A specialist aircraft maker wants an unmanned cargo aeroplane to sell through its dealers. The customers are clinics, farms and survey camps served by short grass or gravel strips, where a van takes a day and a helicopter costs too much. It is a fixed-wing propeller aeroplane that takes off and lands on wheels. One person loads it in the field. Dealers repair it with hand tools and ordinary workshop machines, and they keep it in a shared shed.

The maker expects to build 100 a year. The dealer's selling price should be near 130,000 euros, so works cost should stay below 75,000 euros, and tooling must pay for itself at that volume. Ground equipment is 12 V. The aeroplane must stay controllable when its main electrical supply fails.

| Need | Target or limit |
|---|---|
| Cargo and fuel together | 285 kg |
| Empty mass | 255 kg at most |
| Space in the shed (span, length, height) | 10.0 x 6.5 x 2.7 m |
| Clear loading opening | 500 x 550 mm, opened without tools |
| Stalling speed, fully loaded | 90 km/h at most |
| Climb, fully loaded | 3 m/s |
| Cruise on full tanks | 2.5 h, plus half an hour in reserve |
| Manoeuvre loads without lasting damage | +3.8 g and -1.5 g |
| Touchdown without lasting damage | 2.3 m/s sink, also on one main wheel at 2 g |
| Full control movement | up to 130 km/h |
| Propeller clearance, standing | 300 mm |
| Air temperature | -5 to +45 C |

## Design

The brief's masses add up to 255 + 285 = 540 kg. Empty mass tends to grow, so I size the structure for 580 kg. That is 5.69 kN standing and 21.6 kN of lift at 3.8 g.

The shed allows 10 m of span. I take 9.0 m with a chord of about 1.19 m, flaps and ailerons included, which gives 10.7 m2. With a lift coefficient of 1.7, flaps down, the stall comes at sqrt(2 x 5,690 / (1.225 x 10.7 x 1.7)) = 22.6 m/s, or 81 km/h.

For power I assume a lift-to-drag ratio of 8 and a propeller efficiency of 0.6. At 28 m/s, drag takes 20 kW and a 3 m/s climb takes 17 kW, so the engine must give about 62 kW. I buy a geared flat-four of 74.5 kW. Its 2.43:1 gearbox turns the propeller at 2,390 rpm with 298 N m.

**Cargo under the wing**

Cargo varies most, so it must lie near the centre of lift. A pusher would leave the nose free, but the engine's mass behind the wing would then need ballast or cargo ahead of it. I put the engine in front, the cargo under a high wing and the fuel behind the cabin. A low wing would carry its spars through the cargo bay and stand in front of the door.

The fuselage is a frame of aluminium tubes, sawn, drilled in a jig and bolted. A moulded composite shell would be smoother, but it needs large moulds and many hours of laying up, and the price aim decides against it. Welding would soften the 6061-T6 at every joint. Bolts keep its strength, and a dealer can replace one bent tube. Where round tubes are bolted across one another, these are close-tolerance bolts in holes reamed 0.1 mm over the shank, so plain shanks carry the shear. The lower longerons, firewall posts and nose diagonals are 7075-T6.

The port cabin diagonal crosses the doorway. Without it that side frame is an open rectangle, so it stays, but it lifts out on two clipped pins. The hatch has twelve quarter-turn studs with wing heads.

The outer skin carries no main load. It is vacuum-formed ASA, with flame-retardant polycarbonate cowls and a 0.61 mm stainless firewall. Forming needs only one cheap tool a shell, and it asks for draft, so keel and top are slightly ridged. ASA grows more than the frame: 2,875 mm x 67e-6 x 30 K = 5.8 mm along the boom. The holes round the tail's feet therefore allow 6 mm of sliding. So do those round the tail actuators' hubs and at the two posts under the port tail cover. A screw that pinched the cover would stop it, so each post's screw clamps a sleeve between two nylon washers, and the sleeve is 0.5 mm longer than the cover is thick. These screws are only nipped up and held by thread lock, as full tightening would sink the sleeve into the nylon.

**Two thin spars and a strut**

Lift at 3.8 g is 2.4 kN per metre of span. As a cantilever, the wing would see 2.4 x 4.21^2 / 2 = 21 kN m at its root bolts. Struts that meet it 2,312 mm out leave an overhang with 5.65 kN m. With the lift at quarter chord, the front spar takes 74 % of that, or 4.2 kN m.

The front spar is a 76.2 x 1.7 tube. Alone it would reach 577 MPa at the strut, far beyond 6061-T6. A 72 x 3.5 liner brings that to 221 MPa, plus 14 MPa of thrust from the strut. That makes 235 MPa. Inboard of the liner the tube is alone again. With a liner that started at 1,450 mm, 208 MPa of bending and 39 MPa of thrust would make 247 MPa there. So it starts at 1,350 mm, where 177 + 39 = 216 MPa are left. But the struts lie on their beam, 25 mm above the spars' line: 25 kN x 0.025 m adds 0.6 kN m just inboard, which makes 259 MPa there and about 250 at the liner's end. The alloy yields at 240 guaranteed and about 275 typical, so the liner must be thicker and longer. The wing's own weight relieves this a little, and I haven't counted it. In negative g the struts are pushed, so a jury frame steadies them near mid-length.

The wing is covered in cloth over battens and plywood ribs. Aluminium sheet of 0.5 mm would weigh 1.35 kg/m2, about 22 kg for both wings, and the mass target has no room for it. The tail surfaces are bent tube frames with welded ribs, also under cloth.

**Gravel strips**

A tailwheel is lighter, but it tends to swing round on the ground and would load the autopilot, so I choose a nose wheel. All three tyres are 450 mm across. The main legs are flat springs, which have no joints to wear or seal.

At 2 g on one wheel the load is 11.4 kN, acting 487 mm outboard of the leg's knee. The section there is 125 x 25.4 mm, so the stress is 11,380 x 487 / 13,440 = 412 MPa. That calls for 7075-T6, which yields near 480. The bend stretches the outer fibre by 25.4 / (2 x 219.7) = 5.8 %, too close to what T6 bears. So the bar is bent annealed, then heat-treated, milled on its flanks, drilled and shot-peened.

The axle is less comfortable. It is 25 mm where it enters its bracket, 105 mm from the wheel's middle, and sees 11,380 x 105 / 1,534 = 779 MPa. That is about where quenched and tempered 42CrMo4 yields. So it is of 34CrNiMo6, which yields at 900 MPa in this size and leaves 13 % in hand. The sharp shoulder there isn't counted and needs a radius.

The nose leg, a 40 x 5 steel tube, turns in two acetal bushes. Its fork clears the tyre by 12 mm a side.

**Moving the surfaces**

Cables from the cabin to the tail would stretch and need rigging. I put a 12 V rotary actuator beside each surface, with a short pushrod between arms of about 70 mm. One type of 60 W motor serves all of them, with three gearings:

| Axis | Needed, N m | Rated, N m | Gearing |
|---|---|---|---|
| Aileron | 24 | 25 | 300:1 |
| Elevator | 22 | 25 | 300:1 |
| Rudder | 35 | 37 | 450:1 |
| Flap, to 105 km/h | 30 | 37 | 450:1 |
| Steering | 65 | 74 | 900:1 |

The largest peak, 180 N m at the steering, puts 180 / (0.07 x cos 25) = 2.8 kN into its rod at full lock, against 6 kN for the rod ends.

The main battery with the generator, and the backup battery, each have their own fuse, latching contactor and a MOSFET that shuts off reverse current. Diodes would do the same but may reach 155 C: at the fuse's 40 A, a drop of 0.5 V wastes 20 W, and a MOSFET of 2 milliohms only 40^2 x 0.002 = 3.2 W. They meet on one power board, which gives fused 12 V and CAN through fourteen sockets. Looms follow the frame, and engine leads cross the firewall in grommets. Fuel runs from two bought 28 L tanks through a pump and a gascolator.

**Building and mending**

The cabin frame comes first, then the tail frame, firewall, engine and tanks. Shells, landing gear, avionics tray and tail follow. The wings are built aside and bolted on, and the roof, upper cowls, hatch and propeller close the job. Covers on the port side reach the tanks and tail actuators. Patches on top of the wings reach the strut bolts and wing actuators.

**Check against the brief**

| Target | Verdict |
|---|---|
| 285 kg of cargo and fuel | to be tested; it is in the 580 kg that the structure is sized for |
| Empty mass 255 kg | missed: estimated at 293 kg, to be weighed; 293 + 285 = 578 kg leaves only 2 kg of my 580 for the changes asked for here, and beyond that the structure must be recalculated; will the maker accept it? |
| Shed | met: 9.0 x 5.79 x 2.4 m of 10.0 x 6.5 x 2.7 |
| Opening | met: 558 x 639 mm between post and frame for 500 x 550, no tools |
| Stall 90 km/h | to be tested; 81 by calculation |
| Climb 3 m/s | to be tested; (45 - 20) kW / 5.69 kN = 4.4 |
| 2.5 h and reserve | to be tested; 40 kg of fuel at 11 kg/h gives 3.6 h |
| +3.8 and -1.5 g | missed: edges of some bolt holes are perhaps 16 % past their guaranteed yield, and how much thicker the metal round those holes must be has to be worked out; the front spar sees 221 + 14 + 24 = 259 MPa at the strut, 8 % past yield, and needs the stronger liner, to be proved by loading a wing; the struts' buckling at -1.5 g has to be worked out |
| Touchdown | missed with full side load, which overloads the wheel bearings, so they must be larger; otherwise to be tested: the axle is the weak piece, with 13 % in hand by calculation at 2 g; what load the 580 x 2.3^2 / 2 = 1,534 J of the sink bring has to be worked out |
| Controls at 130 km/h | to be tested; the ailerons have 4 % in hand, and less when fully down, where the pushrod's slant shortens their horn's lever more than the arm's; if they need over 25 N m, they get the 450:1 gearing |
| Propeller clearance | met: 1,160 - 792 = 368 mm for 300, of which tyres and legs may take 68 under load; a nose tyre sunk by a third takes 135 / 3 x 2,085 / 1,689 = 56 |
| -5 to +45 C | missed: the skin has room for 30 K either way, or up to 50 C if fitted at 20, which sun on a 45 C day exceeds, so its slots must be longer; the power board's temperature has to be measured at full load |
| Main supply lost | missed: the backup takes over, but its 12.8 V x 6 Ah = 77 Wh must last until landing, and the board that both feeds share isn't doubled; a second board, on a separately fused branch of the backup feed, must bring 12 V and a CAN line of its own to a second socket on all that a landing needs, as the actuators have only one each, and the battery must be sized by the measured draw |
| 100 a year, and price | not costed: works cost, with tooling, has to be reckoned against 75,000 euros; bolted stock tube, formed shells and cloth serve them |

Three points remain. The loaded centre of gravity is estimated 530 mm ahead of the main axles, so the nose wheel carries 530 / 1,689 = 31 % of the weight and will lift late. At what speed must be calculated, and the main wheels may have to move forward. Burning all the fuel moves that centre forward by about 63 mm, or 5 % of the chord. And a landing with full side load exceeds the wheel bearings' static rating, so they are changed after one. That is lasting damage, and the hubs need larger bearings.

**Open points**

The model that follows has neither the thicker metal round the bolt holes nor the second board, its sockets and a backup battery sized by the measured draw. It also lacks the stronger liner, the axle's radius, larger bearings and longer slots.

- Holding up its release: bolt holes, second board and sockets, backup battery, spar liner, strut buckling, axle, touchdown load, bearings, nose wheel's lifting speed, slots, cost and the maker's answer on mass.

design.py (build123d, millimetres) builds the pieces and their assembly, and ends with product, the parts list, where each made piece names the folder of its shop programs. Its other words: bodies: what moves as one, the first standing still; joins: how the copies of a body hold; joints: a tree, each at 0 in the pose drawn; flexible: thin and springy; loops: pins that close a linkage; rolls: how it runs on the floor; cables: drawn only; order: each copy with the way it comes from, and how far; show: about six seconds of the product at work; along: threaded on before the wire is fixed; carries: the load of its use; yearly: how many are made in a year; spec: the ratings, loads, sizes and flows of such a product; drives: what moves each axis; tools: tool points with their payload; balances: it walks, flies, swims or balances. Part 1 of 7:

FILE: design.py
"""E-300 Enterprise cargo UAV. x forward, y to port, z up; the origin is on the floor under the main axles."""
import math
from contextlib import contextmanager, nullcontext
from functools import cache
from types import SimpleNamespace

from build123d import *


def sin(degrees):
    return math.sin(math.radians(degrees))


def cos(degrees):
    return math.cos(math.radians(degrees))


def tan(degrees):
    return math.tan(math.radians(degrees))


def ring(radius, count, first=0):
    return [(radius * cos(first + 360 * k / count), radius * sin(first + 360 * k / count)) for k in range(count)]


def oblong(u0, v0, u1, v1, radius=0):
    return [(u0, v0, radius), (u1, v0, radius), (u1, v1, radius), (u0, v1, radius)]


# Fasteners: hexagon bolts are class 10.9; screws in tapped holes and rivet nuts are set with thread lock
BOLT_LENGTHS = (8, 10, 12, 16, 20, 25, 30, 35, 40, 45, 50, 60, 70, 80, 90, 100, 110, 120, 130, 140, 160, 200, 220, 240)
PITCH = {3: 0.5, 4: 0.7, 5: 0.8, 6: 1, 8: 1.25, 10: 1.5, 12: 1.75, 16: 2}
CLEARANCE = {3: 3.4, 4: 4.5, 5: 5.3, 6: 6.4, 8: 8.4, 10: 10.5, 12: 12.5}  # ISO 273
FITTED_PLAY, FITTED_THREAD = 0.1, {5: 10, 6: 11, 8: 14, 10: 18, 12: 21}  # close-tolerance bolts: the hole over their plain shank, and the length of their thread
HEX_HEAD = {4: (7, 2.8), 5: (8, 3.5), 6: (10, 4), 8: (13, 5.3), 10: (16, 6.4), 12: (18, 7.5)}  # ISO 4017: flats, height
CAP_HEAD = {3: (5.5, 3, 2.5), 4: (7, 4, 3), 5: (8.5, 5, 4), 6: (10, 6, 5), 8: (13, 8, 6)}  # ISO 4762: across, height, key
BUTTON_HEAD = {4: (7.6, 2.2, 2.5), 5: (9.5, 2.75, 3), 6: (10.5, 3.3, 4)}  # ISO 7380: across, height, key
LOCK_NUT = {4: (7, 3.2, 5, 6.6), 5: (8, 4.7, 6.2, 7.5), 6: (10, 5.2, 7, 9.4), 8: (13, 6.8, 9.2, 12.2), 10: (16, 8.4, 11.4, 15),
            12: (18, 10.8, 14.4, 16.9), 16: (24, 14.8, 19.6, 22.6)}  # flats, hexagon, height, collar
WASHER = {4: (4.3, 9, 0.8), 6: (6.4, 12, 1.6), 8: (8.4, 16, 1.6), 16: (17, 30, 3)}  # ISO 7089: bore, across, thick
RIVET_NUT = {4: (6, 6.9, 10, 4.5), 6: (9, 10, 14, 6.5)}  # hole, head, length, thread
RIVET_NUT_HEAD = 0.5
CLINCH_M4 = (5.4, 0.9, 7.9, 2)  # shank, its length, body, its height
BOX_CORNER = 1  # inside radius of box sections
TUBE_END = 16  # a tube runs this far past its last bolt

# The hull's lines: (x, size, half length of the blend at that station)
BELLY_Z = 703
DRAFT, KEEL_PIVOT = 0.021, 250  # top and keel are slightly ridged, so that the half shells leave their tools
KEEL_DRAFT = [(-3200, DRAFT, 0), (220, DRAFT, 80), (380, 0, 80), (2020, 0, 0)]
KEEL_Z = [(-3200, 1277, 0), (-170, BELLY_Z, 100), (1520, BELLY_Z, 25), (1858, 822, 35), (2020, 1162, 0)]
CREASE_Z = [(-3200, 1418, 0), (-1670, 1258, 500), (-300, 1195, 300), (2020, 1195, 0)]
CREASE_W = [(-3200, 38, 0), (-2250, 140, 300), (-450, 311, 300), (124, 368, 200), (500, 406, 250), (900, 418, 250), (1495, 388, 120), (1700, 346, 120), (1872, 286, 100), (2020, 196, 0)]
SIDE_LEAN = [(-3200, 0.08, 0), (-2250, 0.22, 300), (-1310, 0.18, 300), (-450, 0.06, 300), (100, 0.02, 200), (1560, 0.02, 60), (2020, 0.09, 0)]
TOP_Z = [(-3200, 1497, 0), (-2460, 1497, 110), (-2230, 1562, 120), (-170, 1646, 150), (200, 1707, 200), (500, 1731, 200), (900, 1697, 150), (1494, 1452, 200), (1894, 1296, 100), (2020, 1271, 0)]
TOP_W = [(-3200, 32, 0), (-2250, 116, 300), (-1400, 172, 300), (-600, 242, 300), (-130, 312, 200), (300, 340, 250), (900, 355, 200), (1494, 312, 200), (1894, 182, 100), (2020, 135, 0)]
BILGE_R = [(-3200, 14, 0), (-1310, 45, 300), (0, 70, 300), (900, 60, 300), (1470, 60, 60), (1750, 88, 100), (2020, 62, 0)]
CREASE_R = [(-3200, 60, 0), (300, 60, 150), (800, 1200, 150), (1494, 580, 200), (1750, 240, 100), (2020, 90, 0)]
TOP_R = [(-3200, 14, 0), (-2500, 22, 200), (-1400, 60, 400), (-130, 75, 300), (900, 72, 200), (1494, 130, 200), (1894, 100, 100), (2020, 72, 0)]
SHELL = 1.5
LAYER = SHELL + RIVET_NUT_HEAD  # the shells overlap like shingles
SEAM_LAP, BUTT = 28, 0.15  # the half shells stop that far short of the middle
CABIN_SEAM_X, COWL_SEAM_X, COWL_SEAM_Z, SILL_Z = 890, 1495, 1080, 802
REAR_SEAM = (124, 750, 16)  # a point of the seam, and its lean
BOOM_LENGTH, TAIL_COVER_AT = 2875, 2385  # square to the seam; on the port side a cover over the tail actuators takes the last stretch
WALLS = {"nose belly": 1.7, "upper cowl": 2.2}  # these are thicker than SHELL
# each shell: its depth under the hull's lines, the stretch of hull that it is cut from (from, to, sections), and its trim (x, y, z)
PORT_BOOM_WALL = 1.2
BOOM_LOFT, TAIL_COVER_LOFT, TAIL_COVER_Y = (LAYER, -3150, 300, 58), (SHELL - PORT_BOOM_WALL, -3150, -2310, 15), 4
SHELLS = {
    "cabin belly": (3 * LAYER, (80, 950, 30), (110, CABIN_SEAM_X + SEAM_LAP, -500, 500, 600, SILL_Z + SEAM_LAP)),
    "cabin side": (2 * LAYER, (-160, 950, 18), (-135, CABIN_SEAM_X + SEAM_LAP, 100, 500, SILL_Z, 1566)),
    "door frame": (2 * LAYER, (-160, 950, 18), (-135, CABIN_SEAM_X + SEAM_LAP, 100, 500, SILL_Z, 1566)),  # the port cabin side, round the cargo door
    "cargo hatch": (LAYER, (-160, 950, 18), (160, 790, 100, 500, 838, 1545)),
    "tank cover": (SHELL - PORT_BOOM_WALL, (-720, -80, 14), (-658, -137, 100, 500, 865, 1492)),  # on the port side of the boom
    "inspection cover": (SHELL - PORT_BOOM_WALL, (-1780, -1270, 11), (-1720, -1330, 100, 500, 1110, 1440)),  # likewise
    "cabin roof": (2 * LAYER, (-200, 950, 18), (-165, CABIN_SEAM_X + SEAM_LAP, -318, 318, 1624, 1800)),
    "nose belly": (NOSE_DEPTH := 2 * LAYER - RIVET_NUT_HEAD - WALLS["nose belly"], (850, 1540, 14), (CABIN_SEAM_X, COWL_SEAM_X, -500, 500, 600, COWL_SEAM_Z + SEAM_LAP - 4)),
    "lower cowl": (2 * LAYER, (1425, 2020, 37), (COWL_SEAM_X - SEAM_LAP, 2010, -500, 500, 600, COWL_SEAM_Z + SEAM_LAP - 4)),
    "upper cowl": (NOSE_DEPTH - RIVET_NUT_HEAD - WALLS["upper cowl"], (850, 2020, 24), (CABIN_SEAM_X, 1990, BUTT, 500, COWL_SEAM_Z, 1800)),
}
CHIN_INLET = [(-188, 848, 20), (188, 848, 20), (152, 1016, 28), (-152, 1016, 28)]  # seen from the front
COWL_INLET = [(1890, 1060, 0), (2010, 1060, 0), (2010, 1236, 0), (1890, 1236, 50)]  # seen from the side
ONE_SIDED = {"cabin side": -1, "door frame": 1, "cargo hatch": 1, "tail cover": 1, "tank cover": 1, "inspection cover": 1}
DOORWAY = oblong(195, 872, 755, 1511, 40)
HATCH_STUDS = [(x, z) for x in (177, 773) for z in (855, 1075, 1310, 1528)] + [(x, z) for x in (376, 574) for z in (855, 1528)]
HATCH_STUD, RECEPTACLE = (6, 12, 14, 20), (9, 22, 10)  # quarter-turn fastener: shank, length, head, wing; nose, flange, depth
BOOM_WINDOWS = {name: oblong(x0 + SEAM_LAP, z0 + SEAM_LAP, x1 - SEAM_LAP, z1 - SEAM_LAP, 30) for name in ("tank cover", "inspection cover") for x0, x1, _, _, z0, z1 in [SHELLS[name][2]]}
FORMER_T, FORMER_DEPTH, CABIN_FORMER_X = 3, 20, (330, 620)  # ribs that are bonded into the shells
FORMERS = {**{f"Side former {k}": ("cabin side", x, 845, 1500) for k, x in zip("AB", CABIN_FORMER_X)},  # shell, x, from z, to z
           **{f"Hatch former {k}": ("cargo hatch", x, 885, 1498) for k, x in zip("AB", CABIN_FORMER_X)},
           **{f"Boom former {k}": ("boom shell", x, z, 1515) for k, (x, z) in zip("ABC", ((-760, 885), (-1250, 970), (-1850, 1140)))}}
RAIL_BRACKETS, RAIL_BRACKET_Z = {f"Rail bracket {k}": x for k, x in zip("AB", CABIN_FORMER_X)}, (1513, 1560)  # from the cabin sides' top edges to the longerons
TAPE_W, SILL_TAPE_X, BOOM_TAPE_Z = 19, (180, 845), (840, 1500)  # bonding tape in the starboard laps, which have few screws or none
SLIDE = 6  # the boom's skin may grow so far along the frame, 30 K either way
HEAT_SHIELD, HEAT_SHIELD_T = (1570, 1840, 100, 500, 930, 1075), 1.5  # in the lower cowl, beside the starboard heads and headers
AIR_OUTLET = [(1540, 1130, 30), (1805, 1130, 30), (1805, 1262, 30), (1540, 1300, 30)]  # in the port upper cowl, round the tailpipe
LOWER_OUTLET = [(1520, 800, 30), (1790, 895, 30), (1790, 1058, 30), (1520, 1058, 30)]  # in the port side of the lower cowl; with the other 0.095 m2, for 0.9 kg/s through the radiator
SCOOP = (1160, 1410, 1178, 90, 30)  # tail, front, height, radius, standing proud
SCOOP_HOLE, SCOOP_SCREWS = 20, (1195, 1355)
CLIP_SCREWS = {"upper cowl": [(988, 1179), (980, 1337), (1030, 1476), (1216, 1379), (1856, 1167)], "nose belly": [(1310, 1053), (1352, 975)]}  # x, z; the lining that they hold is left out

# Actuators, pushrods and hinges
GEARINGS = {"Fast": (300, 25, 60, 90), "Slow": (450, 37, 90, 60), "Steering": (900, 74, 180, 30)}  # one 60 W motor: ratio, rated and peak N m, degrees a second
CASE = (-25, 75, 28, 60)  # from the shaft: rear, front, half width, depth
CASE_SCREWS = [(x, y) for x in (-17, 67) for y in (-20, 20)]
CASE_BOSS, HUB_D, HUB_LENGTH, HUB_PILOT, HUB_SCREWS = 34, 32, 52, 10, ring(11, 4, 45)
ARM_LENGTH, ARM_T = 70, 4.76
ARM_DOWEL, DOWEL_R = (5, 12), 11  # ISO 2338 m6, tight in the arm: they carry the torque
DOWEL_SEAT, DOWEL_SLOT = (5.03, 8), 1  # their seats in the output, across and deep; one is a radial slot, so much longer
BRACKET_T = 3.04
PUSHROD_D, ROD_END_SCREWED = 10, 14
ROD_END = (20, 6.75, 12.7, 9, 36, 22)  # M6: eye across and wide, ball across and wide, length, thread
THIN_NUT = (10, 3)  # ISO 4035 M6
BALL_OFFSET = WASHER[6][2] + ROD_END[3] / 2
EYE_REACH, EYE_D, EYE_WIDTH, EYE_PLAY = 10, 14, 5.5, 0.3  # shouldered eye bolt M6
CLEVIS_PIN = (6, 16, 10, 2, 12.8)  # ISO 2341 B: shank, length, head across and high, cross hole from the head

# Frame of bolted 6061-T6 tubes
# Bolts across round tubes are only nipped up: their plain shanks work in shear, in reamed holes.
LONGERON, POST, CABIN_DIAGONAL, NOSE_DIAGONAL, DIAGONAL = ("tube", 32, 3), ("tube", 32, 3), ("tube", 32, 3), ("tube", 25, 5), ("tube", 25, 1.5)  # the nose diagonals, which carry the nose leg, are 7075-T6
HEAVY_TUBE = ("tube", 32, 4)  # 7075-T6: the lower longerons and the firewall posts
THICK_TUBE, SCREEN_BRACE = ("tube", 32, 4.5), ("tube", 25, 2)  # the rear posts and the top longerons; the braces under the upper cowl
DOUBLER_T, DOUBLER_BOLT_X, DOUBLER_EDGE = 7.94, 500, 13  # a 7075-T6 plate inside each lower longeron, over the main gear: its front bolt, and the metal round its bolts
DOUBLER_HIGH, DOUBLER_NOTCH = 62, (14, 10)  # above the bolts; the half width and the top of its notch round the frame brace's nut
FRAME_BRACE, FRAME_BRACE_FOOT_X, FRAME_BRACE_TOP_Y = THICK_TUBE, 42, 26  # an inverted V from the gear to the rear carry-through
ROOF_BRACE, ROOF_BRACE_X = ("tube", 25, 2.5), (52, 655)
LOCK_PIN, LOCK_CLIP = (10, 70, 18, 4, 65), 1.5  # of the port cabin diagonal, which lifts out for loading: shank, length, head across and high, cross hole from the head; the wire of its clip
LONG_LOCK_PIN = (10, 80, 18, 4, 73)  # at its foot, through the doubler too
TAIL_LONGERON, TAIL_BRACE, END_TAIL_BRACE = ("tube", 25, 3), ("tube", 19, 1), ("tube", 19, 2)  # the first and the last side brace are the thick ones
GEAR_BEAM, FLOOR_BEAM, FIREWALL_BEAM = ("rect", 40, 40), ("box", 30, 40, 2), ("box", 30, 30, 2)
BEAM_Z, BEAM_HALF = BELLY_Z + 4 * LAYER + 0.1, 272  # the underside of the gear beams; the floor beams lie a rivet nut's head lower
FIREWALL_SLEEVE = (10.5, 16, 25.9)  # inside the beams, round their bolts
GEAR_BEAM_X, FLOOR_BEAM_X = (-70, 90), (350, 605, 860, 1250)
BEAM_NUT, BEAM_SHIM = ("rect", 20, 15), (6, 12, RIVET_NUT_HEAD)  # a tapped bar inside each end of a floor beam, and the shim over it
LONGERON_Y, FRAME_LEAN = 252, 5.2
TOP_LONGERON, MID_LONGERON, FIREWALL_POST = 765, 465, 550  # up the side from the lower longeron
FIREWALL_X, FIREWALL_T, FIREWALL_BEAM_Z = 1454, 0.61, (800, 1045, 1290)
CABIN_DIAGONAL_X, NOSE_DIAGONAL_X, SCREEN_BRACE_X = (145, 725), (905, 1350), (820, 1275)
REAR_CARRY, FRONT_CARRY = ("tube", 38, 5), ("tube", 50, 5)
TAIL_TOP_Z, TAIL_END = 1465, (-3000, 21, 1272)  # the upper longerons; x, y and z of the lower ones at the tail
TAIL_BAYS = [(-555, -50), (-1080, -620), (-1140, -1550), (-2010, -1610), (-2070, -2440)]  # side braces: x below, x above
TAIL_POST_X = -590  # behind the tanks, an upright joins the two longerons of each side
TAIL_TOP_BRACES, TAIL_KEEL_BRACES = [(-180, -700), (-770, -1380), (-1680, -2250)], [(-520, -1010), (-1210, -1900), (-2130, -2480)]
TAIL_PLATE_X, TAIL_PLATE_BOLTS, GUSSET_BOLTS = (-2850, -2510), (-2830, -2570), (-3005, -2925)
TAIL_PLATES = {1: ("Tail actuator plate", 4.76), -1: ("Tail plate", BRACKET_T)}  # port and starboard: piece and thickness
ELEVATOR_UNIT, RUDDER_UNIT = (-2810, 1375), (-2610, 1400)  # x and z of their shafts

# Stern post
STERN_FOOT, STERN_HEAD, STERN_POST = Vector(-3021, 0, 966), Vector(-3160, 0, 2380), ("tube", 32, 3)
YOKE_T, YOKE_R = 4.76, 24  # two flat yokes round the post take the fin's side load to the longerons

# Engine installation
PROP_Z, PROP_FLANGE_X, CRANK_Z = 1160, 2030, 1085
PROP_BOLTS, PROP_SPIGOT = ring(37.5, 6, 30), 47  # six M8 on a 75 mm circle
CYLINDERS = [(1605, 1), (1720, 1), (1635, -1), (1750, -1)]  # x, side
HEAD_Y, HEAD_UNDERSIDE, EXHAUST_STUDS = 245, 1030, (-27, 27)
ENGINE_FEET_X, BEARER_Y, BEARER_Z = (1510, 1805), 150, 955
BEARER, BEARER_PROP, PROP_FOOT_Z, PROP_RISE, FOOT_T, FOOT_W = ("box", 30, 40, 2), ("box", 25, 25, 2), 830, 30, 12.7, 48
BEARER_BUSH = ("tube", 30, 1.5)
ENGINE_BUFFER, REBOUND_BUFFER, BUFFER_SLEEVE = (40, 30), (36, 16), (10.5, 14)  # across and high, over and under the bearer; the steel sleeve's bore and outside
SNUBBER, ENGINE_STUD = (10.5, 36, 3), (10, 20, 95, 22)  # a washer wider than the bush; the stud's thread, its length in and out of the engine, its thread for the nut
TRAY_BUFFER = (20, 20, 6, 18)  # across, high, thread, stud
RADIATOR, RADIATOR_AT, RADIATOR_LEAN, RADIATOR_BOLTS, RADIATOR_STUB = (185, 372, 34), (1890, 938), 25.5, (-50, 40), (-30, -98)
OIL_TANK, OIL_TANK_AT = (145, 242), (1535, -262, 772)  # 3.9 litres for 3 of oil
EXPANSION_TANK, EXPANSION_TANK_AT, EXPANSION_TANK_BOLTS = (90, 85), (1508, 0, 1308), (-25, 25)
GASCOLATOR, GASCOLATOR_AT, GASCOLATOR_BOLTS = (50, 80), (1520, 290, 760), (200, 240)  # the lowest point of the fuel system; its drain is reached through the lower outlet
SILENCER, SILENCER_Z, OUTLET = (1570, 1790, 110), 915, (1750, 895, 34, 120)  # the outlet's x, z, diameter and length
TAILPIPE = [(0, -55, 0), (0, 20, 0), (52, 105, 0), (52, 105, 305), (-15, 180, 305), (-90, 345, 275)]  # from the end of the outlet
FIREWALL_FLANGE, FIREWALL_TABS, FIREWALL_SIDE = 32, (50, 300), (780, 1070)
GROMMETS, GROMMET_HOLE = [(-60, 1230), (60, 1230), (215, 900)], 30

# Cargo floor, tanks and avionics tray
FLOOR = [(78, -120, 10), (175, -120, 10), (175, -205, 10), (1275, -205, 10), (1275, 205, 10), (175, 205, 10), (175, 120, 10), (78, 120, 10)]
FLOOR_T, LASHING_Y = 8, 183
TANK, TANK_PAD, CRADLE_X = (380, 170, 480), 14, (-200, -420)
TANK_OUTLET_Z, TANK_SENDER, BEARER_SLEEVE, TENSIONER = 12, (-148, 40, 10), (25, 29, 330), (34, 90, 22)  # the sender's x, diameter and height; rubber on the bearers; the straps' ratchet
TANK_NECK_X, TANK_NECK_HIGH, FILLER, FILLER_LIFT = 145, 24, (66, 44, 38, 40), 0.3  # the filler's flange, thread, hose and depth
STRAP_T, STRAP_W, STRAP_FOOT = 1.52, 25, 30
TRAY, TRAY_T, TRAY_TUBE_X, TRAY_FEET_Y = (880, 1300, 185), 1.9, (945, 1170), 172
BATTERIES = {"Main battery": ((105, 150, 87), (975, -85)), "Backup battery": ((85, 113, 70), (975, 85))}
UNITS = {"Flight controller": ((95, 50, 30), (1130, -128)), "Command radio": ((100, 60, 28), (1130, 125)), "Satellite receiver": ((50, 50, 18), (1250, -90)),
         "Contactor": ((45, 50, 50), (1250, -150)), "Backup contactor": ((45, 50, 50), (1258, 10)), "Throttle actuator case": ((55, 28, 50), (1245, 130))}
UNIT_SOCKET = (10, 4)  # keyed sockets and studs on the units' lids: across, high
THROTTLE_LEVER, CABLE_STOP_X, CABLE_STOP = 57, 1290, (42, 26, 62)  # 65 of stroke; the stop's width, foot and height
FLOOR_UNITS = {"Fuel pump": ((70, 55, 55), (1180, 110)), "Brake actuator": ((170, 60, 70), (1120, -110))}
BOARD, BOARD_CORNER, BOARD_AT, BOARD_HOLES, STANDOFF = (150, 100, 1.6), 3, (1140, 0), [(x, y) for x in (-70, 70) for y in (-45, 45)], 10

# Screws of the shells: the outer shell, what lies under it, and (face, x, y or z) of each screw on the port side
FIREWALL_SCREW_X, CABIN_SCREW_X, COWL_SCREW_X, COWL_SCREW_Z = 1436, CABIN_SEAM_X + SEAM_LAP / 2, COWL_SEAM_X - SEAM_LAP / 2, COWL_SEAM_Z + 12
SEAMS = [
    ("cabin side", "cabin belly", [("side", x, SILL_Z + SEAM_LAP / 2) for x in (165, 860)]),
    ("door frame", "cabin belly", [("side", x, SILL_Z + SEAM_LAP / 2) for x in (135, 375, 620, 860)]),
    ("boom shell", "door frame", [("side", 78, 860), ("side", 24, 1050), ("upper side", -36, 1260), ("upper side", -91, 1450)]),  # the starboard lap is bonded
    ("tank cover", "boom shell", [(face, x, z) for face, z, xs in (("side", 879, (-644, -398, -151)), ("side", 1080, (-644, -151)), ("upper side", 1280, (-644, -151)), ("upper side", 1478, (-644, -398, -151))) for x in xs]),
    ("inspection cover", "boom shell", [(face, x, z) for face, z in (("side", 1124), ("upper side", 1426)) for x in (-1706, -1525, -1344)]),
    ("tail cover", "boom shell", [("side", -2486, 1250), ("upper side", -2542, 1445)]),
    ("boom shell", "cabin belly", [("keel", 123, 110)]),
    ("boom shell", "cabin roof", [("top", -150, y) for y in (70, 200)]),
    ("nose belly", "cabin belly", [("keel", CABIN_SCREW_X, y) for y in (90, 270)] + [("side", CABIN_SCREW_X, 778)]),
    *(("nose belly", inner, [("side", CABIN_SCREW_X, z) for z in (925, 1055)]) for inner in ("cabin side", "door frame")),
    ("nose belly", "firewall", [("keel", FIREWALL_SCREW_X, y) for y in (100, 275)] + [("side", FIREWALL_SCREW_X, z) for z in (800, 875, 950)]),
    ("nose belly", "lower cowl", [("keel", COWL_SCREW_X, y) for y in (75, 225)] + [("side", COWL_SCREW_X, z) for z in (790, 925)]),
    *(("upper cowl", inner, [("upper side", CABIN_SCREW_X, z) for z in (1300, 1545)]) for inner in ("cabin side", "door frame")),
    ("upper cowl", "cabin roof", [("top", CABIN_SCREW_X, y) for y in (90, 240)]),
    ("upper cowl", "nose belly", [("side", x, COWL_SCREW_Z) for x in range(940, 1420, 115)]),
    ("upper cowl", "lower cowl", [("side", x, COWL_SCREW_Z) for x in (1570, 1715, 1860)]),
]
SHELL_SPACER = (4.3, 12, LAYER)
STRIPS = {"Keel strip": ("keel", -2940, -480), "Spine strip": ("top", -2100, -330), "Cowl strip": ("top", 1070, 1280), "Cowl nose strip": ("top", 1700, 1790)}
STRIP_W, STRIP_SCREW_Y, BOND = 30, 8, 0.1  # BOND: of glue
BOOM_STRIP_T, KEEL_NUT_PLATE, SLIDE_WASHER = 2, 26, (4.3, 24, LAYER)  # the boom's strips are ASA, as its skin is, which slides between the ventral fin's washers and nut plates
GILL = (1345, 1022, 64, 26)  # tail, height, radius, standing proud
GILL_HOLE, GILL_FLANGE = (1400, 24), 1.2
PANEL_SWITCHES = {"Stop button": (1050, 990), "Master switch": (1150, 990)}  # on the port side
COVER_POST, COVER_POST_X = ("tube", 10, 2.5), -2880  # between the tail cover and the longerons
COVER_SLEEVE = (4.3, 6, LAYER)  # longer than the tail cover is thick, so that the posts' screws don't pinch it

# Landing gear
WHEEL_R, TYRE_HALF, TRACK_HALF, TREAD_GROOVES = 225, 75, 757, (-37.5, -22.5, -7.5, 7.5, 22.5, 37.5)
RIM_T, RIM_SEAT, RIM_FLANGE, RIM_HALF, RIM_BOLTS = 4.76, 76, 90, 63, ring(44, 6)  # 6 inch rim
TYRE_BEAD = RIM_SEAT - 1.75  # stretched onto the rim
VALVE_HOLE, VALVE_ANGLE = 8, 30  # between two bolts
HUB_HALF, HUB_OUTSIDE, HUB_BORE, HUB_FLANGE = 50, 58, 41, (108, 8)
BEARING = (25, 32, 47, 12)  # 6005: bore, inner ring, outside, width
AXLE_SEAT = BEARING[0] - 0.01  # g6
DISC, DISC_SCREWS = (190, 106, 4.5), ring(60, 6, 30)  # 0.67 kg: a stop from 22 m/s warms it by 225 K
DISC_CARRIER = (108, 3, 6, 134, 9, 77.5)  # a cup on the hub: across, wall, floor, flange across and thick, length
CALIPER = (69, 114, 32, 24)  # inner and outer radius, half length, width
CALIPER_GAP = 0.6  # beside the disc, with the pads pushed back
LEG_X, LEG_T, LEG_W, LEG_R, LEG_ANGLE, LEG_ROOT_Y, LEG_KNEE_Y, LEG_STRAIGHT = 10, 25.4, (125, 72), 207, 64, 172, 270, 318
LEG_CORNER = (12, 10)  # radii at the root and at the toe
CLAMP_Y, CLAMP_BAR, DOWEL = 197, ("rect", 30, 25), (10, 30)
GEAR_PLATE_T, GEAR_SPACER_T, TONGUE_X, TONGUE_LENGTH = 7.94, 7.94, (-30, 90), 125
AXLE_FACE_Y, AXLE_SHANK, AXLE_THREAD, BRACKET_PAD, BRACKET_BOLTS = 652, 48, 26, 18, [(along, x) for along in (22, 62) for x in (-22, 22)]
NOSE_AXLE, NOSE_RAKE, NOSE_LEG = Vector(1699, 0, WHEEL_R), 29.5, ("tube", 40, 5)
CROWN, CROWN_AT, FORK_TUBE, FORK_Y, NOSE_AXLE_TUBE = ("box", 50, 30, 2), 265, ("tube", 28, 2), 101, ("tube", 25.4, 6.35)
FORK_EYE, FORK_COPE = ("round", 32), 6  # the eye is as long as it is thick; the tube ends that far from the axle
LEG_BLOCK, LEG_BLOCK_BOLTS, LEG_CROSS, BUSH = ("rect", 60, 30), 34, ("tube", 40, 5), (40.4, 46, 52, 3)
BUSH_PRESS = 0.09  # the leg's collar and sleeve trap the bushes as well
DRILL_STEP = IN / 64  # of the large drills
STEERING_SLEEVE, STEERING_Y, STEERING_BRACKET_T = ("tube", 45, 2.4), 100, 6.35

# Tail surfaces: closed frames of bent tube under cloth; their corners are as tight as the tube bends
CLOTH, TIGHTEST = 0.3, 3.1  # the least outside radius, in tube diameters
FIN_TUBE, TAILPLANE_TUBE, ELEVATOR_TUBE, TORQUE_TUBE, TAIL_RIB = ("tube", 19, 1.2), ("tube", 30, 2.5), ("tube", 16, 1), ("tube", 25, 1.5), ("tube", 10, 1)
TAILPLANE_Z, TORQUE_TUBE_X, TAIL_HALF_SPAN = 1521, -3024, 903
FIN_ROOT_Z, FIN_TOP_Z, FIN_EDGE = 1545, 2373, [(-2389, 1545, 59), (-2905, 2373, 130)]
RUDDER_Z, RUDDER_EDGE = (972, 2385), [(-3410, 2335, 70), (-3494, 1790, 600), (-3492, 1200, 190)]
VENTRAL_HEEL_Z, VENTRAL_POINT_X, VENTRAL_NOSE_R, VENTRAL_SCREWS = 958, -300, 59, (-2350, -1700)
TAILPLANE_NOSE_X, TAILPLANE_TIP_X = -2497, -2682
ELEVATOR_ROOT_Y, ELEVATOR_CORNER, ELEVATOR_TIP_X = 66, (-3264, 160), -3155
RUDDER_HINGES, ELEVATOR_HINGES, ELEVATOR_BOLTS = (1100, 1630, 2150), (260, 800), (170, 530)
TAILPLANE_FOOT, FIN_FOOT = ("tube", 14, 3.5), ("tube", 14, 3.5)
ELEVATOR_HORN_Y, RUDDER_HORN_Z, RUDDER_HORN_Y = 78, 1322, 75  # on the port side
HORN_RIB, HORN_RIB_Z, HORN_BOLTS, HORN_FOOT = ("rect", 25, 10), 1325, (25, 115), (30, -12, 130)  # the rudder horn lies along a rib: its bolts aft of the front tube; its foot's width, from and to
HORN_SPACER = (5.3, 12, (FIN_TUBE[1] - HORN_RIB[2]) / 2)
RIBS = {"fin": (1, (1830, 2070)), "rudder": (1, (1450, 1950, HORN_RIB_Z)), "ventral fin": (0, (-2650, -2050)), "tailplane": (1, (-600, -300, 300, 600)), "elevator": (1, (400, 660))}

# Wing, in its own frame: x forward from the rear spar, y along the span, z up from the flat underside
WING_ORIGIN, DIHEDRAL = (-79, 0, 1553.3), 3
SPARS, SPAR_PITCH, SPAR_SPAN, ROOT_BOLT_Y = (("tube", 50.8, 1.5), ("tube", 76.2, 1.7)), 870, (245, 4482), 272
LINERS = {"Rear spar liner": (0, ("tube", 47.625, 3), SPAR_SPAN[0], 3100), "Front strut liner": (1, ("tube", 72, 3.5), 1350, 3190),
          "Front root liner": (1, ("tube", 72, 3.5), SPAR_SPAN[0], 525)}  # spar, tube, from, to
ROOT_BOLT, BEAM_BOLT, STRUT_BOLT, BEAM_COPES = 12, 12, 10, (14, 31)  # the strut beam is coped to both spars, and ends that far from their axes
NOSE_ARC, CAMBER = (886, 52), [(790, 150, 420), (540, 169, 1200), (250, 117, 2500)]  # x and radius; x, z and radius of the top's corners
SLEEVE_Y, SLIT, SEAM_TAPE_W = (335, 1491, 2982, 4455), 20, 40  # three widths of cloth, sewn into one sleeve over a batten
BAND_X, BAND_T, BAND_LENGTHS = (823, 730), 0.5, 2  # the leading edge band reaches back to x below and above
BATTEN_PITCH, BATTENS, UPPER_BATTEN, LOWER_BATTEN, POCKET_W, POCKET_X = 497, 8, ("tube", 10, 1), ("tube", 8, 1), 36, (2, 821)
NOSE_RIB_LEAN, BATTEN_COPE = 35, 10  # a nose rib lies on the half of the front spar that faces so far upward; the batten's coped end starts that far up the slope
RIB_T, RIB_WINDOWS = 5, [oblong(170, 22, 360, 86, 25), oblong(400, 22, 590, 122, 35), oblong(630, 22, 795, 118, 35)]
CROSS_TUBE, CROSS_PLUG = ("tube", 38, 1.2), (3, 25)
JURY_TUBE_Y, TIP_TUBE_Y = 1300, 4460
TANG, TANG_ANGLE, TANG_EAR, TANG_EYE, DRAG_WIRE = (36, 26), 45, 30, 17, 4  # the base's length and width
STRUT = ("profile", [(21, -12.5, 11.5), (21, 12.5, 11.5), (-14, 12.5, 22), (-43, 0, 3.5), (-14, -12.5, 22)], 2.4)
STRUT_T, STRUT_BLOCK, STRUT_END = 25, ("rect", 20, 20), 25
STRUT_BEAM, STRUT_BEAM_Y, STRUT_TOP_X, STRUT_FOOT_X, STRUT_FOOT, STRUT_KNEE_Y = ("rect", 40, 25), 2312, (107, 755), (-2, 62), 105, 306
PATCH, PATCH_T, PATCH_SCREWS = (165, 140), 1.52, [(x, y) for x in (-62, 62) for y in (-49, 49)]
JURY, JURY_TOP_X, JURY_INSET = ("tube", 16, 1.5), (76, 775), (36, -45)
ACCESS, ACCESS_X, ACCESS_LAP = 90, (95, 655), 15  # hand holes in the top of the cloth
SURFACES = {"flap": (386, 2262, 8, (0, 25), (556, 1384, 2210)), "aileron": (2303, 4473, 9, (-20, 15), (2473, 3448, 4303))}  # from, to, ribs, range, hinges
SURFACE_SPAR, SURFACE_EDGE, SURFACE_CHORD, DROOP, SURFACE_RIB_T = ("tube", 32, 1.2), ("tube", 8, 1), 196, 14.4, 1.52
ACTUATOR_AT, ARM_SLOT = (315, 84), (260, 370, 36)
ACTUATOR_ACCESS, ACTUATOR_ACCESS_Y = (400, 550, 140), (610, 2595)  # from, to and width of the holes through which they are changed

# Propeller
BLADE_X, BLADE_ROOT, BLADE_COLLAR = 2095, 46, (54, 50, 60)  # the collar's width, from and to
BLADE = [(115, 45, 44, 45), (160, 50, 38, 44), (240, 70, 24, 40), (320, 82, 16, 35), (400, 85, 12, 31), (500, 78, 9, 27), (600, 64, 7, 24), (700, 44, 5, 21), (760, 30, 4, 20), (792, 18, 3, 19)]  # radius, chord, thickness, pitch angle
HUB_LOBE, HUB_T, CLAMP_BOLTS, HUB_GAP = (90, 43), 31, [(76, -33), (76, 33)], 0.8  # the halves stay that far apart, so that they grip the roots
SPACER = (100, 34, 8, 10)  # across, bore, spigot, recess
COLLAR_POCKET = (64, 27.05)  # wide, deep
SPINNER = (2012, 2298, 120, 1.52)  # base, tip, radius, wall
SPINNER_SKIRT, SPINNER_SCREWS, BLADE_SLOT, BACKPLATE_T = 22, ring(1, 9), 50, 1.9
PITOT_DROP, PITOT_LENGTH = 130, 220  # on the port front jury leg

# Sockets of the power board, from the rear: each gives fused 12 V and CAN
PORT_SOCKETS = ("port aileron", "port flap", "elevator", "rudder", "steering", "Command radio", "Throttle actuator case")
STARBOARD_SOCKETS = ("starboard aileron", "starboard flap", "Pitot probe", "Flight controller", "Brake actuator", "Fuel pump", "Satellite receiver")
SOCKET_PITCH, SOCKET_Y, SOCKET_HIGH = 18, 40, 9
INPUTS, INPUT_PITCH, INPUT_HIGH = {"backup": -66, "main": 66}, 9.52, 20  # x of the two screw terminals
BRAKE_HOSE_AT, HOSE_HOLE = (-125, 230), 10  # through the belly

X, Y, Z = Vector(1, 0, 0), Vector(0, 1, 0), Vector(0, 0, 1)
STANDING = (Align.CENTER, Align.CENTER, Align.MIN)
HANGING = (Align.CENTER, Align.CENTER, Align.MAX)
PLACES, HOLES, STOCK, SOCKETS, BODIES = {}, {}, {}, {}, {"airframe": []}  # filled by the layout below, by the name of the piece
ORDER, JOINS, JOINTS, LOOPS, DRIVES, CABLES = [], [], [], [], [], []
NOW = SimpleNamespace(side=1, body="airframe", steps=ORDER)


def solve(error, a, b):
    """The value near a and b at which error is nil."""
    ea, eb = error(a), error(b)
    while abs(eb) > 1e-7:
        a, ea, b = b, eb, b - eb * (b - a) / (eb - ea)
        eb = error(b)
    return b


def seat(origin, z, x=None):
    """A frame with that z; its x lies as near to x as it can."""
    z = z.normalized()
    if x is None or x.cross(z).length < 1e-6:
        x = X if abs(z.X) < 0.9 else Z
    return Plane(origin, x - z * x.dot(z), z)


def spot(frame, x=0, y=0, z=0):
    return frame.origin + frame.x_dir * x + frame.y_dir * y + frame.z_dir * z


def shifted(frame, x=0, y=0, z=0):
    return Plane(spot(frame, x, y, z), frame.x_dir, frame.z_dir)


def corner_arcs(corners, out=0):
    """Start, middle and end of the arc at each corner (u, v, radius) of a polygon that runs anticlockwise, moved outward by out."""
    points, arcs = [Vector(*c[:2]) for c in corners], []
    for k, (here, corner) in enumerate(zip(points, corners)):
        radius = corner[2] if len(corner) > 2 else 0
        back, ahead = (points[k - 1] - here).normalized(), (points[(k + 1) % len(points)] - here).normalized()
        if not radius:
            arcs.append([here] * 3)
            continue
        half, inward = back.get_angle(ahead) / 2, (back + ahead).normalized()
        centre, grown = here + inward * (radius / sin(half)), 1 + math.copysign(1, ahead.cross(back).Z) * out / radius
        arc = [here + back * (radius / tan(half)), centre - inward * radius, here + ahead * (radius / tan(half))]
        arcs.append([centre + (p - centre) * grown for p in arc])
    return arcs


def outline(corners, out=0):
    """The closed wire of lines and arcs round those corners."""
    arcs, edges = corner_arcs(corners, out), []
    for arc, following in zip(arcs, arcs[1:] + arcs[:1]):
        if (arc[0] - arc[2]).length > 1e-6:
            edges.append(Edge.make_three_point_arc(*arc))
        if (arc[2] - following[0]).length > 1e-6:
            edges.append(Edge.make_line(arc[2], following[0]))
    return Wire(edges)


def rounded_line(points, radii):
    """The open wire through those points, with an arc at each corner."""
    points, edges = [Vector(p) for p in points], []
    start = points[0]
    for before, here, after, radius in zip(points, points[1:], points[2:], radii):
        back, ahead = (before - here).normalized(), (after - here).normalized()
        half = back.get_angle(ahead) / 2
        arc = [here + back * (radius / tan(half)), here + (back + ahead).normalized() * (radius / sin(half) - radius), here + ahead * (radius / tan(half))]
        edges, start = edges + [Edge.make_line(start, arc[0]), Edge.make_three_point_arc(*arc)], arc[2]
    return Wire(edges + [Edge.make_line(start, points[-1])])


def sketch(corners, out=0, plane=Plane.XY):
    return plane * Face(outline(corners, out))


def block(x0, x1, y0, y1, z0, z1):
    return Solid.make_box(x1 - x0, y1 - y0, z1 - z0, Plane((x0, y0, z0)))


def rod(a, b, d):
    return Solid.make_cylinder(d / 2, (Vector(b) - Vector(a)).length, Plane(a, z_dir=Vector(b) - Vector(a)))


def hole_tools(kind):
    tools = []
    for h in HOLES.get(kind, []):
        tools.append(rod(h.at - h.along * h.lead, h.at + h.along * h.depth, h.d))
        if h.tapped:  # the tapping drill goes three pitches further
            tools.append(rod(h.at, h.at + h.along * (h.depth + 3 * PITCH[h.d]), round(h.d - PITCH[h.d], 1)))
    return tools


def drill(kind):
    """Cuts the holes that the layout gives this piece out of the part that is being built."""
    if kind in HOLES:
        add(hole_tools(kind), mode=Mode.SUBTRACT)


def stock_section(size):
    """("round", d), ("tube", d, wall), ("box", w, h, wall), ("rect", w, h) or ("profile", outer corners, wall)."""
    with BuildSketch() as section:
        if size[0] in ("round", "tube"):
            Circle(size[1] / 2)
            if size[0] == "tube":
                Circle(size[1] / 2 - size[2], mode=Mode.SUBTRACT)
        elif size[0] == "profile":
            add(sketch(size[1]))
            add(sketch(size[1], -size[2]), mode=Mode.SUBTRACT)
        elif size[0] == "box":
            RectangleRounded(size[1], size[2], size[3] + BOX_CORNER)
            RectangleRounded(size[1] - 2 * size[3], size[2] - 2 * size[3], BOX_CORNER, mode=Mode.SUBTRACT)
        else:
            Rectangle(size[1], size[2])
    return section.sketch


def sawn(kind):
    """A length of stock along z, its ends square or mitred, drilled in a jig."""
    size, length, start, end = STOCK[kind]
    with BuildPart() as bar:
        extrude(stock_section(size).moved(Pos(0, 0, -60)), length + 120)
        split(bisect_by=Plane((0, 0, 0), z_dir=(-tan(start), 0, 1)), keep=Keep.TOP)
        split(bisect_by=Plane((0, 0, length), z_dir=(-tan(end), 0, 1)), keep=Keep.BOTTOM)
        drill(kind)
    return bar.part


def plate(kind, corners, thickness, windows=()):
    """A flat piece on z = 0, with windows and its bolt holes."""
    with BuildPart() as flat:
        extrude(sketch(corners), thickness, dir=Z)
        for window in windows:
            extrude(sketch(window), thickness, dir=Z, mode=Mode.SUBTRACT)
        drill(kind)
    return flat.part


def flange_frame(a, b, angle, radius, thickness):
    """The underside of a flange that is bent up (or down) off the edge a to b of a plate; x runs along the edge, y up the flange."""
    a, along = Vector(*a), (Vector(*b) - Vector(*a)).normalized()
    axis = Axis(a + Z * (thickness + radius if angle > 0 else -radius), along)
    return axis, Plane(axis.position + (a - axis.position).rotate(Axis((0, 0, 0), along), angle), along, Z.rotate(Axis((0, 0, 0), along), angle))


def flange(a, b, angle, radius, thickness, corners):
    """The bend and the flange off the edge a to b; the plate lies to the right of that edge."""
    axis, frame = flange_frame(a, b, angle, radius, thickness)
    edge = Face(Wire.make_polygon([(*a, 0), (*b, 0), (*b, thickness), (*a, thickness)]))
    bend = Solid.revolve(edge, abs(angle), axis if angle > 0 else Axis(axis.position, -axis.direction))
    return [bend, Solid.extrude(sketch(corners, plane=frame), frame.z_dir * thickness)]


def turned(corners):
    """The half section (radius, z, corner radius) of a round piece."""
    return sketch(corners, plane=Plane.XZ)


def blend(stations, x):
    """The size at x on the straight lines between stations, their corners blended."""
    value, rate = stations[0][1], 0
    for (x0, v0, half), (x1, v1, _) in zip(stations, stations[1:]):
        u = (x - x0) / half if half else 2
        run = max(x - x0, 0) if abs(u) >= 1 else half * (3 + 8 * u + 6 * u ** 2 - u ** 4) / 16
        value, rate = value + ((v1 - v0) / (x1 - x0) - rate) * run, (v1 - v0) / (x1 - x0)
    return value


def hull_polygon(x, floor, lift):
    """Keel, bilge, crease, shoulder and crown of the port half. floor and lift stretch the side for the two cowls."""
    crease, side = Vector(blend(CREASE_W, x), blend(CREASE_Z, x)), Vector(blend(SIDE_LEAN, x), 1)
    rise, shoulder = blend(KEEL_DRAFT, x), blend(TOP_W, x)
    keel, top = floor or blend(KEEL_Z, x) - rise * KEEL_PIVOT, blend(TOP_Z, x) + 2 * lift
    bilge = crease + side * ((keel + rise * crease.X - crease.Y) / (1 - rise * side.X))
    return [Vector(0, keel), bilge, crease + side * lift, Vector(shoulder, top - DRAFT * shoulder), Vector(0, top)]


@cache
def hull_corners(x, inset, floor=0, lift=0):
    """(y, z, radius) of keel, bilge, crease, shoulder and crown at x, on the surface that lies inset below the outside."""
    here, ahead, lines, depths = hull_polygon(x, floor, lift), hull_polygon(x + 0.01, floor, lift), [], []
    for k in range(4):
        inward = Z.cross(here[k + 1] - here[k]).normalized()
        deep = [inset * math.hypot(1, inward.dot(ahead[i] - here[i]) / 0.01) for i in (k, k + 1)]
        lines.append((here[k] + inward * deep[0], here[k + 1] - here[k] + inward * (deep[1] - deep[0])))
        depths.append(deep)
    points = [p + u * ((q - p).cross(v).Z / u.cross(v).Z) for (p, u), (q, v) in zip(lines, lines[1:])]
    keel, crown = ((0, p.Y - p.X * u.Y / u.X, 0) for p, u in lines[::3])
    return [keel, *((p.X, p.Y, blend(radii, x) - (depths[k][1] + depths[k + 1][0]) / 2) for k, (p, radii) in enumerate(zip(points, (BILGE_R, CREASE_R, TOP_R)))), crown]


def hull(x0, x1, count, inset, floor=0, lift=0, past=0, frame=Plane.XY):
    """The solid hull from x0 to x1, in the coordinates of frame; with past, only its port half and that much beyond the middle."""
    sections = []
    for k in range(count):
        port = hull_corners(x := x0 + (x1 - x0) * k / (count - 1), inset, floor, lift)
        corners = port + [(-y, z, r) for y, z, r in port[3:0:-1]]
        if past:
            keel, crown = ((-past, z - (z1 - z) * past / y1, 0) for (_, z, _), (y1, z1, _) in (port[:2], port[:2:-1]))
            corners = [keel, *port[1:4], crown]
        sections.append(outline(corners).moved(frame.location.inverse() * Plane.YZ.offset(x).location))
    return Solid.make_loft(sections)


def on_hull(face, x, across, inset):
    """Point and outward normal on the "keel" or "top" at y = across, or on the port "side" or "upper side" at z = across."""
    def point(x, across):
        k = ("keel", "side", "upper side", "top").index(face)
        (y0, z0, _), (y1, z1, _) = hull_corners(x, inset, 0, 0)[k:k + 2]
        if face in ("keel", "top"):
            return Vector(x, across, z0 + (z1 - z0) * (abs(across) - y0) / (y1 - y0))
        return Vector(x, y0 + (y1 - y0) * (across - z0) / (z1 - z0), across)
    normal = (point(x + 0.5, across) - point(x - 0.5, across)).cross(point(x, across + 1) - point(x, across - 1)).normalized()
    return point(x, across), normal if face == "top" else -normal

def side_width(x, z, inset):
    """The half width of the hull's side at that height, round its corners too."""
    corners = hull_corners(x, inset, 0, 0)
    arcs = corner_arcs(corners)[1:4]
    for arc, following, (*_, radius) in zip(arcs, arcs[1:] + arcs[:1], corners[1:4]):
        if z < arc[2].Y:
            centre = Edge.make_three_point_arc(*arc).arc_center
            return centre.X + math.sqrt(radius ** 2 - (z - centre.Y) ** 2)
        if z < following[0].Y:
            return arc[2].X + (following[0].X - arc[2].X) * (z - arc[2].Y) / (following[0].Y - arc[2].Y)


def on_skin(x, z, inset):
    """Point and outward normal on the port side, round its corners too."""
    slopes = [side_width(x + dx, z + dz, inset) - side_width(x - dx, z - dz, inset) for dx, dz in ((0.5, 0), (0, 0.5))]
    return Vector(x, side_width(x, z, inset), z), Vector(-slopes[0], 1, -slopes[1]).normalized()


def scoop_axis():
    tail, front, height, radius, proud = SCOOP
    return on_hull("side", tail, height, 0)[0] - Y * (radius + 3), on_hull("side", front, height, 0)[0] + Y * (proud - radius - 3)


def scoop(inset):
    """The blister on the upper cowl: a leaning barrel with a sloping front."""
    (a, b), radius = scoop_axis(), SCOOP[3]
    length = (b - a).length
    section = turned([(0, -90), (radius - inset, -90), (radius - inset, length - 10 - inset * 0.5, 12 - inset), (30, length + 25 - inset * 1.4), (0, length + 25 - inset * 1.4)])
    return Solid.revolve(section, 360, Axis.Z).moved(seat(a, b - a, -Y).location)


def depth_of(name):
    depth = {**SHELLS, "boom shell": BOOM_LOFT, "tail cover": TAIL_COVER_LOFT, "firewall": (2 * LAYER,)}[name][0]
    return depth + (SHELL - wall_of(name)) * (name == "boom shell")


def wall_of(name):
    return PORT_BOOM_WALL if name == "boom shell" and NOW.side > 0 else WALLS.get(name, SHELL)


def shell_body(name, inside):
    """The solid under a shell's outside or inside, before it is trimmed."""
    depth = depth_of(name) + wall_of(name) * inside
    body = hull(*SHELLS[name][1], depth, floor=900 * (name == "upper cowl"), lift=200 * (name == "lower cowl"), past=30 * (name == "upper cowl"))
    return body.fuse(scoop(depth)) if name == "upper cowl" else body


@cache
def shell(name):
    with BuildPart() as skin:
        add(shell_body(name, inside=False))
        add(block(*SHELLS[name][2]), mode=Mode.INTERSECT)
        add(shell_body(name, inside=True), mode=Mode.SUBTRACT)
        if name == "upper cowl":
            extrude(sketch(COWL_INLET, plane=Plane.XZ), 500, both=True, mode=Mode.SUBTRACT)
        if name == "lower cowl":
            extrude(sketch(CHIN_INLET, plane=Plane.YZ.offset(COWL_SEAM_X)), 600, dir=X, mode=Mode.SUBTRACT)
            extrude(sketch(LOWER_OUTLET, plane=Plane.XZ), 500, dir=Y, mode=Mode.SUBTRACT)
        if name == "door frame":
            extrude(sketch(DOORWAY, plane=Plane.XZ), 500, dir=Y, mode=Mode.SUBTRACT)
    return skin.part


BOOM_FRAME = seat(Vector(REAR_SEAM[0], 0, REAR_SEAM[1]), Vector(-sin(REAR_SEAM[2]), 0, cos(REAR_SEAM[2])))


def boom_body(loft=BOOM_LOFT, wall=0):
    """The solid under the inside of a shell of the boom; with its wall, under its outside."""
    return hull(*loft[1:], loft[0] + SHELL - wall, past=30, frame=BOOM_FRAME)


def boom_shell(rear, front=0, inner=BUTT, loft=BOOM_LOFT, wall=SHELL):
    with BuildPart() as skin:
        add(boom_body(loft, wall))
        add(block(-rear, -front, inner, 500, -200, 1800), mode=Mode.INTERSECT)
        add(boom_body(loft), mode=Mode.SUBTRACT)
    return skin.part


def boom_window(name):
    """The corners of the opening under that cover, in the boom's frame."""
    return [(at.X, at.Z, radius) for x, z, radius in BOOM_WINDOWS[name] for at in [BOOM_FRAME.to_local_coords(Vector(x, 0, z))]]


def side_line(x, inset, z0, z1):
    """The corners (y, z) of the hull's side from z0 up to z1, where a former at x first meets it."""
    x += math.copysign(FORMER_T / 2, side_width(x - 1, z0, inset) - side_width(x + 1, z0, inset))
    crease = hull_corners(x, inset, 0, 0)[2]
    return [(side_width(x, z0, inset), z0), *[crease] * (z0 < crease[1] < z1), (side_width(x, z1, inset), z1)]


def former(kind):
    """A rib on edge inside a shell; x points outboard."""
    name, x, z0, z1 = FORMERS[kind]
    inside = depth_of(name) + wall_of(name) + BOND / 2
    low, crease, high = side_line(x, inside + FORMER_DEPTH, z0, z1)
    return upright(kind, [*side_line(x, inside, z0, z1), (*high, 15), crease, (*low, 15)], FORMER_T)


def rail_bracket(kind):
    (z0, z1), rail = RAIL_BRACKET_Z, on_side(0, TOP_LONGERON)
    with BuildPart() as bracket:
        with BuildSketch(Plane.XZ):
            add(sketch([*side_line(RAIL_BRACKETS[kind], depth_of("cabin side") + SHELL + BOND / 2, z0, z1), (rail.Y + 4, z1, 6), (rail.Y + 4, z0)]))
            with Locations((rail.Y, rail.Z)):
                Circle(LONGERON[1] / 2 + BOND, mode=Mode.SUBTRACT)
        extrude(amount=FORMER_T / 2, both=True)
    return bracket.part


def finished(kind, blank):
    """A blank with its holes; a starboard piece is the mirror of the port one."""
    with BuildPart() as part:
        add(mirror(blank, Plane.XZ, mode=Mode.PRIVATE) if kind.startswith("Starboard") else blank)
        drill(kind)
    return part.part


LOWER_Z = BEAM_Z + GEAR_BEAM[2] + LONGERON[1] / 2
FLOOR_Z = BEAM_Z - RIVET_NUT_HEAD + FLOOR_BEAM[2]
SIDE_UP, SIDE_OUT = Vector(0, -sin(FRAME_LEAN), cos(FRAME_LEAN)), Vector(0, cos(FRAME_LEAN), sin(FRAME_LEAN))
STERN = seat(STERN_FOOT, STERN_HEAD - STERN_FOOT)


def on_side(x, up, out=0):
    """A point of the cabin's side frame: the longerons lie at out = 0, the posts outside them."""
    return Vector(x, LONGERON_Y, LOWER_Z) + SIDE_UP * up + SIDE_OUT * out


def on_stern(z):
    return STERN.origin + STERN.z_dir * ((z - STERN.origin.Z) / STERN.z_dir.Z)


RADIATOR_FRAME = seat(Vector(RADIATOR_AT[0], 0, RADIATOR_AT[1]), Vector(cos(RADIATOR_LEAN), 0, -sin(RADIATOR_LEAN)), Z)
FIREWALL_FRAME = Plane((FIREWALL_X + FIREWALL_T, 0, 0), -Y, -X)


def firewall_side():
    """The edge from which the firewall's side flange is bent, as a function that gives its point (y, z) at z, and the angle of the bend."""
    at, normal = on_hull("side", FIREWALL_SCREW_X, sum(FIREWALL_SIDE) / 2, 2 * LAYER)
    angle, out = 90 - math.degrees(math.asin(normal.X)), Vector(normal.Y, normal.Z).normalized()
    middle = Vector(at.Y, at.Z) - out * ((FIREWALL_FRAME.origin.X - at.X) / tan(angle) + (1 + FIREWALL_T) * tan(angle / 2))
    return lambda z: (middle.X - (z - middle.Y) * out.Y / out.X, z), angle


def pipe(points, radius, d):
    path = rounded_line(points, [radius] * len(points))
    return Solid.sweep(Face(Wire.make_circle(d / 2, Plane(path @ 0, z_dir=path % 0))), path)


def strap(kind, span, height, radius):
    """A band over what it holds, with a foot on each side; x runs across."""
    half, t, foot = span / 2, STRAP_T, span / 2 + STRAP_T + STRAP_FOOT
    right = [(half, height, radius), (half, 0, 2 + t), (foot, 0, 0), (foot, t, 0), (half + t, t, 2), (half + t, height + t, radius + t)]
    with BuildPart() as band:
        extrude(sketch(right + [(-u, v, r) for u, v, r in right[::-1]], plane=Plane.XZ), STRAP_W / 2, both=True)
        drill(kind)
    return band.part


def boxed(kind, size):
    """A bought unit in a case, with an ear at each end, and a socket or stud on its lid for each lead."""
    length, width, height = size
    with BuildPart() as unit:
        extrude(sketch(oblong(-length / 2, -width / 2, length / 2, width / 2, 4)), height, dir=Z)
        fillet(unit.edges().group_by(Axis.Z)[-1], 2)
        extrude(sketch(oblong(-length / 2 - 16, -9, length / 2 + 16, 9, 4)), 3, dir=Z)
        with Locations(*((x, y, height) for x, y in SOCKETS[kind])):
            Cylinder(UNIT_SOCKET[0] / 2, UNIT_SOCKET[1], align=STANDING)
        drill(kind)
    return unit.part


def buffer(across, high, thread, stud):
    with BuildPart() as mount:
        revolve(turned([(thread / 2, 0), (across / 2, 0), (across / 2, 2), (across / 2 - 2, high / 2, high), (across / 2, high - 2), (across / 2, high), (thread / 2, high),
                        (thread / 2, high + stud), (0, high + stud), (0, thread + 1), (thread / 2, thread + 1)]), Axis.Z)
    return mount.part


def battery(size):
    width, length, height = size
    with BuildPart() as case:
        Box(width, length, height, align=STANDING)
        fillet(case.edges().filter_by(Axis.Y).group_by(Axis.Z)[-1], 4)
        with Locations(*((0, y, height) for y in (20 - length / 2, length / 2 - 20))):  # M6 terminals
            Cylinder(7, 6, align=STANDING)
        with Locations(*((0, end * (STRAP_W / 2 + 2.2), height) for end in (1, -1))):  # channel for the strap
            Box(width - 30, 4, 6)
    return case.part


def joining_strip(kind):
    face, x0, x1 = STRIPS[kind]
    length = round((on_hull(face, x1, 0, 0)[0] - on_hull(face, x0, 0, 0)[0]).length)
    return plate(kind, oblong(-length / 2, -STRIP_W / 2, length / 2, STRIP_W / 2, 5), STRAP_T if kind.startswith("Cowl") else BOOM_STRIP_T)


@cache
def gill():
    tail, height, radius, proud = GILL
    a, b = on_hull("side", tail, height, NOSE_DEPTH)[0] - Y * radius, on_hull("side", COWL_SEAM_X, height, NOSE_DEPTH)[0] + Y * (proud - radius)
    with BuildPart() as part:
        add(rod(a - (b - a) * 0.2, b + (b - a) * 0.3, 2 * radius))
        add(hull(tail - 70, COWL_SEAM_X + 4, 8, NOSE_DEPTH - BOND - GILL_FLANGE))
        edge = [(COWL_SEAM_X, 55, 0), (tail + 60, 45, 200), (tail - 6, 20, 18)]
        extrude(sketch([(x, height + z, r) for x, z, r in edge] + [(x, height - z, r) for x, z, r in edge[::-1]], plane=Plane.XZ), 500, dir=Y, mode=Mode.INTERSECT)
        add(hull(tail - 80, COWL_SEAM_X + 5, 8, NOSE_DEPTH - BOND), mode=Mode.SUBTRACT)
        add(rod(a, b + (b - a), 2 * radius - 4), mode=Mode.SUBTRACT)
    return part.part


def panel_switch(head, high):
    with BuildPart() as switch:
        revolve(turned([(0, -45), (11, -45), (11, 0), (14.5, 0), (14.5, 8), (9, 8), (9, high - 10), (head / 2, high - 10), (head / 2, high, 5), (0, high)]), Axis.Z)
    return switch.part


NOSE = seat(NOSE_AXLE, Vector(-sin(NOSE_RAKE), 0, cos(NOSE_RAKE)))
GEAR_PLATE_Z = BEAM_Z - GEAR_SPACER_T - GEAR_PLATE_T
LEG_EDGE = ((0, LEG_W[0] / 2), (0, -LEG_W[0] / 2))
LEG_FRAME = Plane((LEG_X, LEG_KNEE_Y, GEAR_PLATE_Z - LEG_T), Y, Z)
LEG_DOWN, LEG_OUT = Vector(0, cos(LEG_ANGLE), -sin(LEG_ANGLE)), Vector(0, sin(LEG_ANGLE), cos(LEG_ANGLE))
LEG_TOE = LEG_FRAME.origin + (LEG_OUT - Z) * LEG_R + LEG_OUT * LEG_T + LEG_DOWN * LEG_STRAIGHT  # the end of its outer face
RIM_LINE = [(HUB_OUTSIDE / 2 + 0.2, RIM_T, 0), (62, RIM_T, 10), (RIM_SEAT - RIM_T, RIM_T + 20, 10), (RIM_SEAT - RIM_T, RIM_HALF - HUB_FLANGE[1] / 2, RIM_T + 6), (RIM_FLANGE, RIM_HALF - HUB_FLANGE[1] / 2, 0)]
RIM_CONE = Vector(RIM_LINE[2][0] - RIM_LINE[1][0], 0, RIM_LINE[2][1] - RIM_LINE[1][1])


def bracket_outline():
    """The axle bracket seen along the aircraft: u outward from its face, v up from the axle."""
    def at(up, out):
        point = LEG_TOE - LEG_DOWN * up + LEG_OUT * out
        return point.Y - AXLE_FACE_Y, point.Z - WHEEL_R
    u, v = at(0, BRACKET_PAD)
    return [(-AXLE_SHANK, -24, 12), (0, -24, 2), (0, v + u * tan(LEG_ANGLE), 10), (*at(80, BRACKET_PAD), 8), (*at(80, 0), 1), (*at(-12, 0), 8.5), (-AXLE_SHANK, 24, 6)]


def tongue_edge():
    """The ends of the edge from which the gear plate's tongue is bent into the plane of the struts, and the angle."""
    angle, along = STRUT_UP.get_angle(Z), STRUT_UP.cross(Z).normalized()
    along *= math.copysign(1, along.X)
    start = STRUT_KNEE - Z.cross(along) * (2 * GEAR_PLATE_T * tan(angle / 2))
    return [tuple(start + along * ((x - start.X) / along.X))[:2] for x in TONGUE_X], angle


@cache
def gear_plate():
    (a, b), angle = tongue_edge()
    (x0, x1), width = (GEAR_BEAM_X[0] - 24, GEAR_BEAM_X[1] + 24), math.dist(a, b)
    with BuildPart() as part:
        extrude(sketch([(x0, LEG_ROOT_Y, 12), (x1, LEG_ROOT_Y, 12), (x1, LEG_KNEE_Y + 12, 12), b, a, (a[0] - 12, LEG_KNEE_Y + 12, 8), (x0, LEG_KNEE_Y + 12, 12)]), GEAR_PLATE_T, dir=Z)
        add(flange(a, b, angle, 2 * GEAR_PLATE_T, GEAR_PLATE_T, [(0, 0), (width, 0), (width, TONGUE_LENGTH, 20), (0, TONGUE_LENGTH, 20)]))
    return part.part


def off_stern(z, ahead, radius):
    return on_stern(z).X + ahead / STERN.z_dir.Z, z, radius


def keel_line(x):
    a, b = (on_hull("keel", x, 0, LAYER - SHELL_SPACER[2])[0] for x in STRIPS["Keel strip"][1:3])
    return a.Z + (b.Z - a.Z) * (x - a.X) / (b.X - a.X)
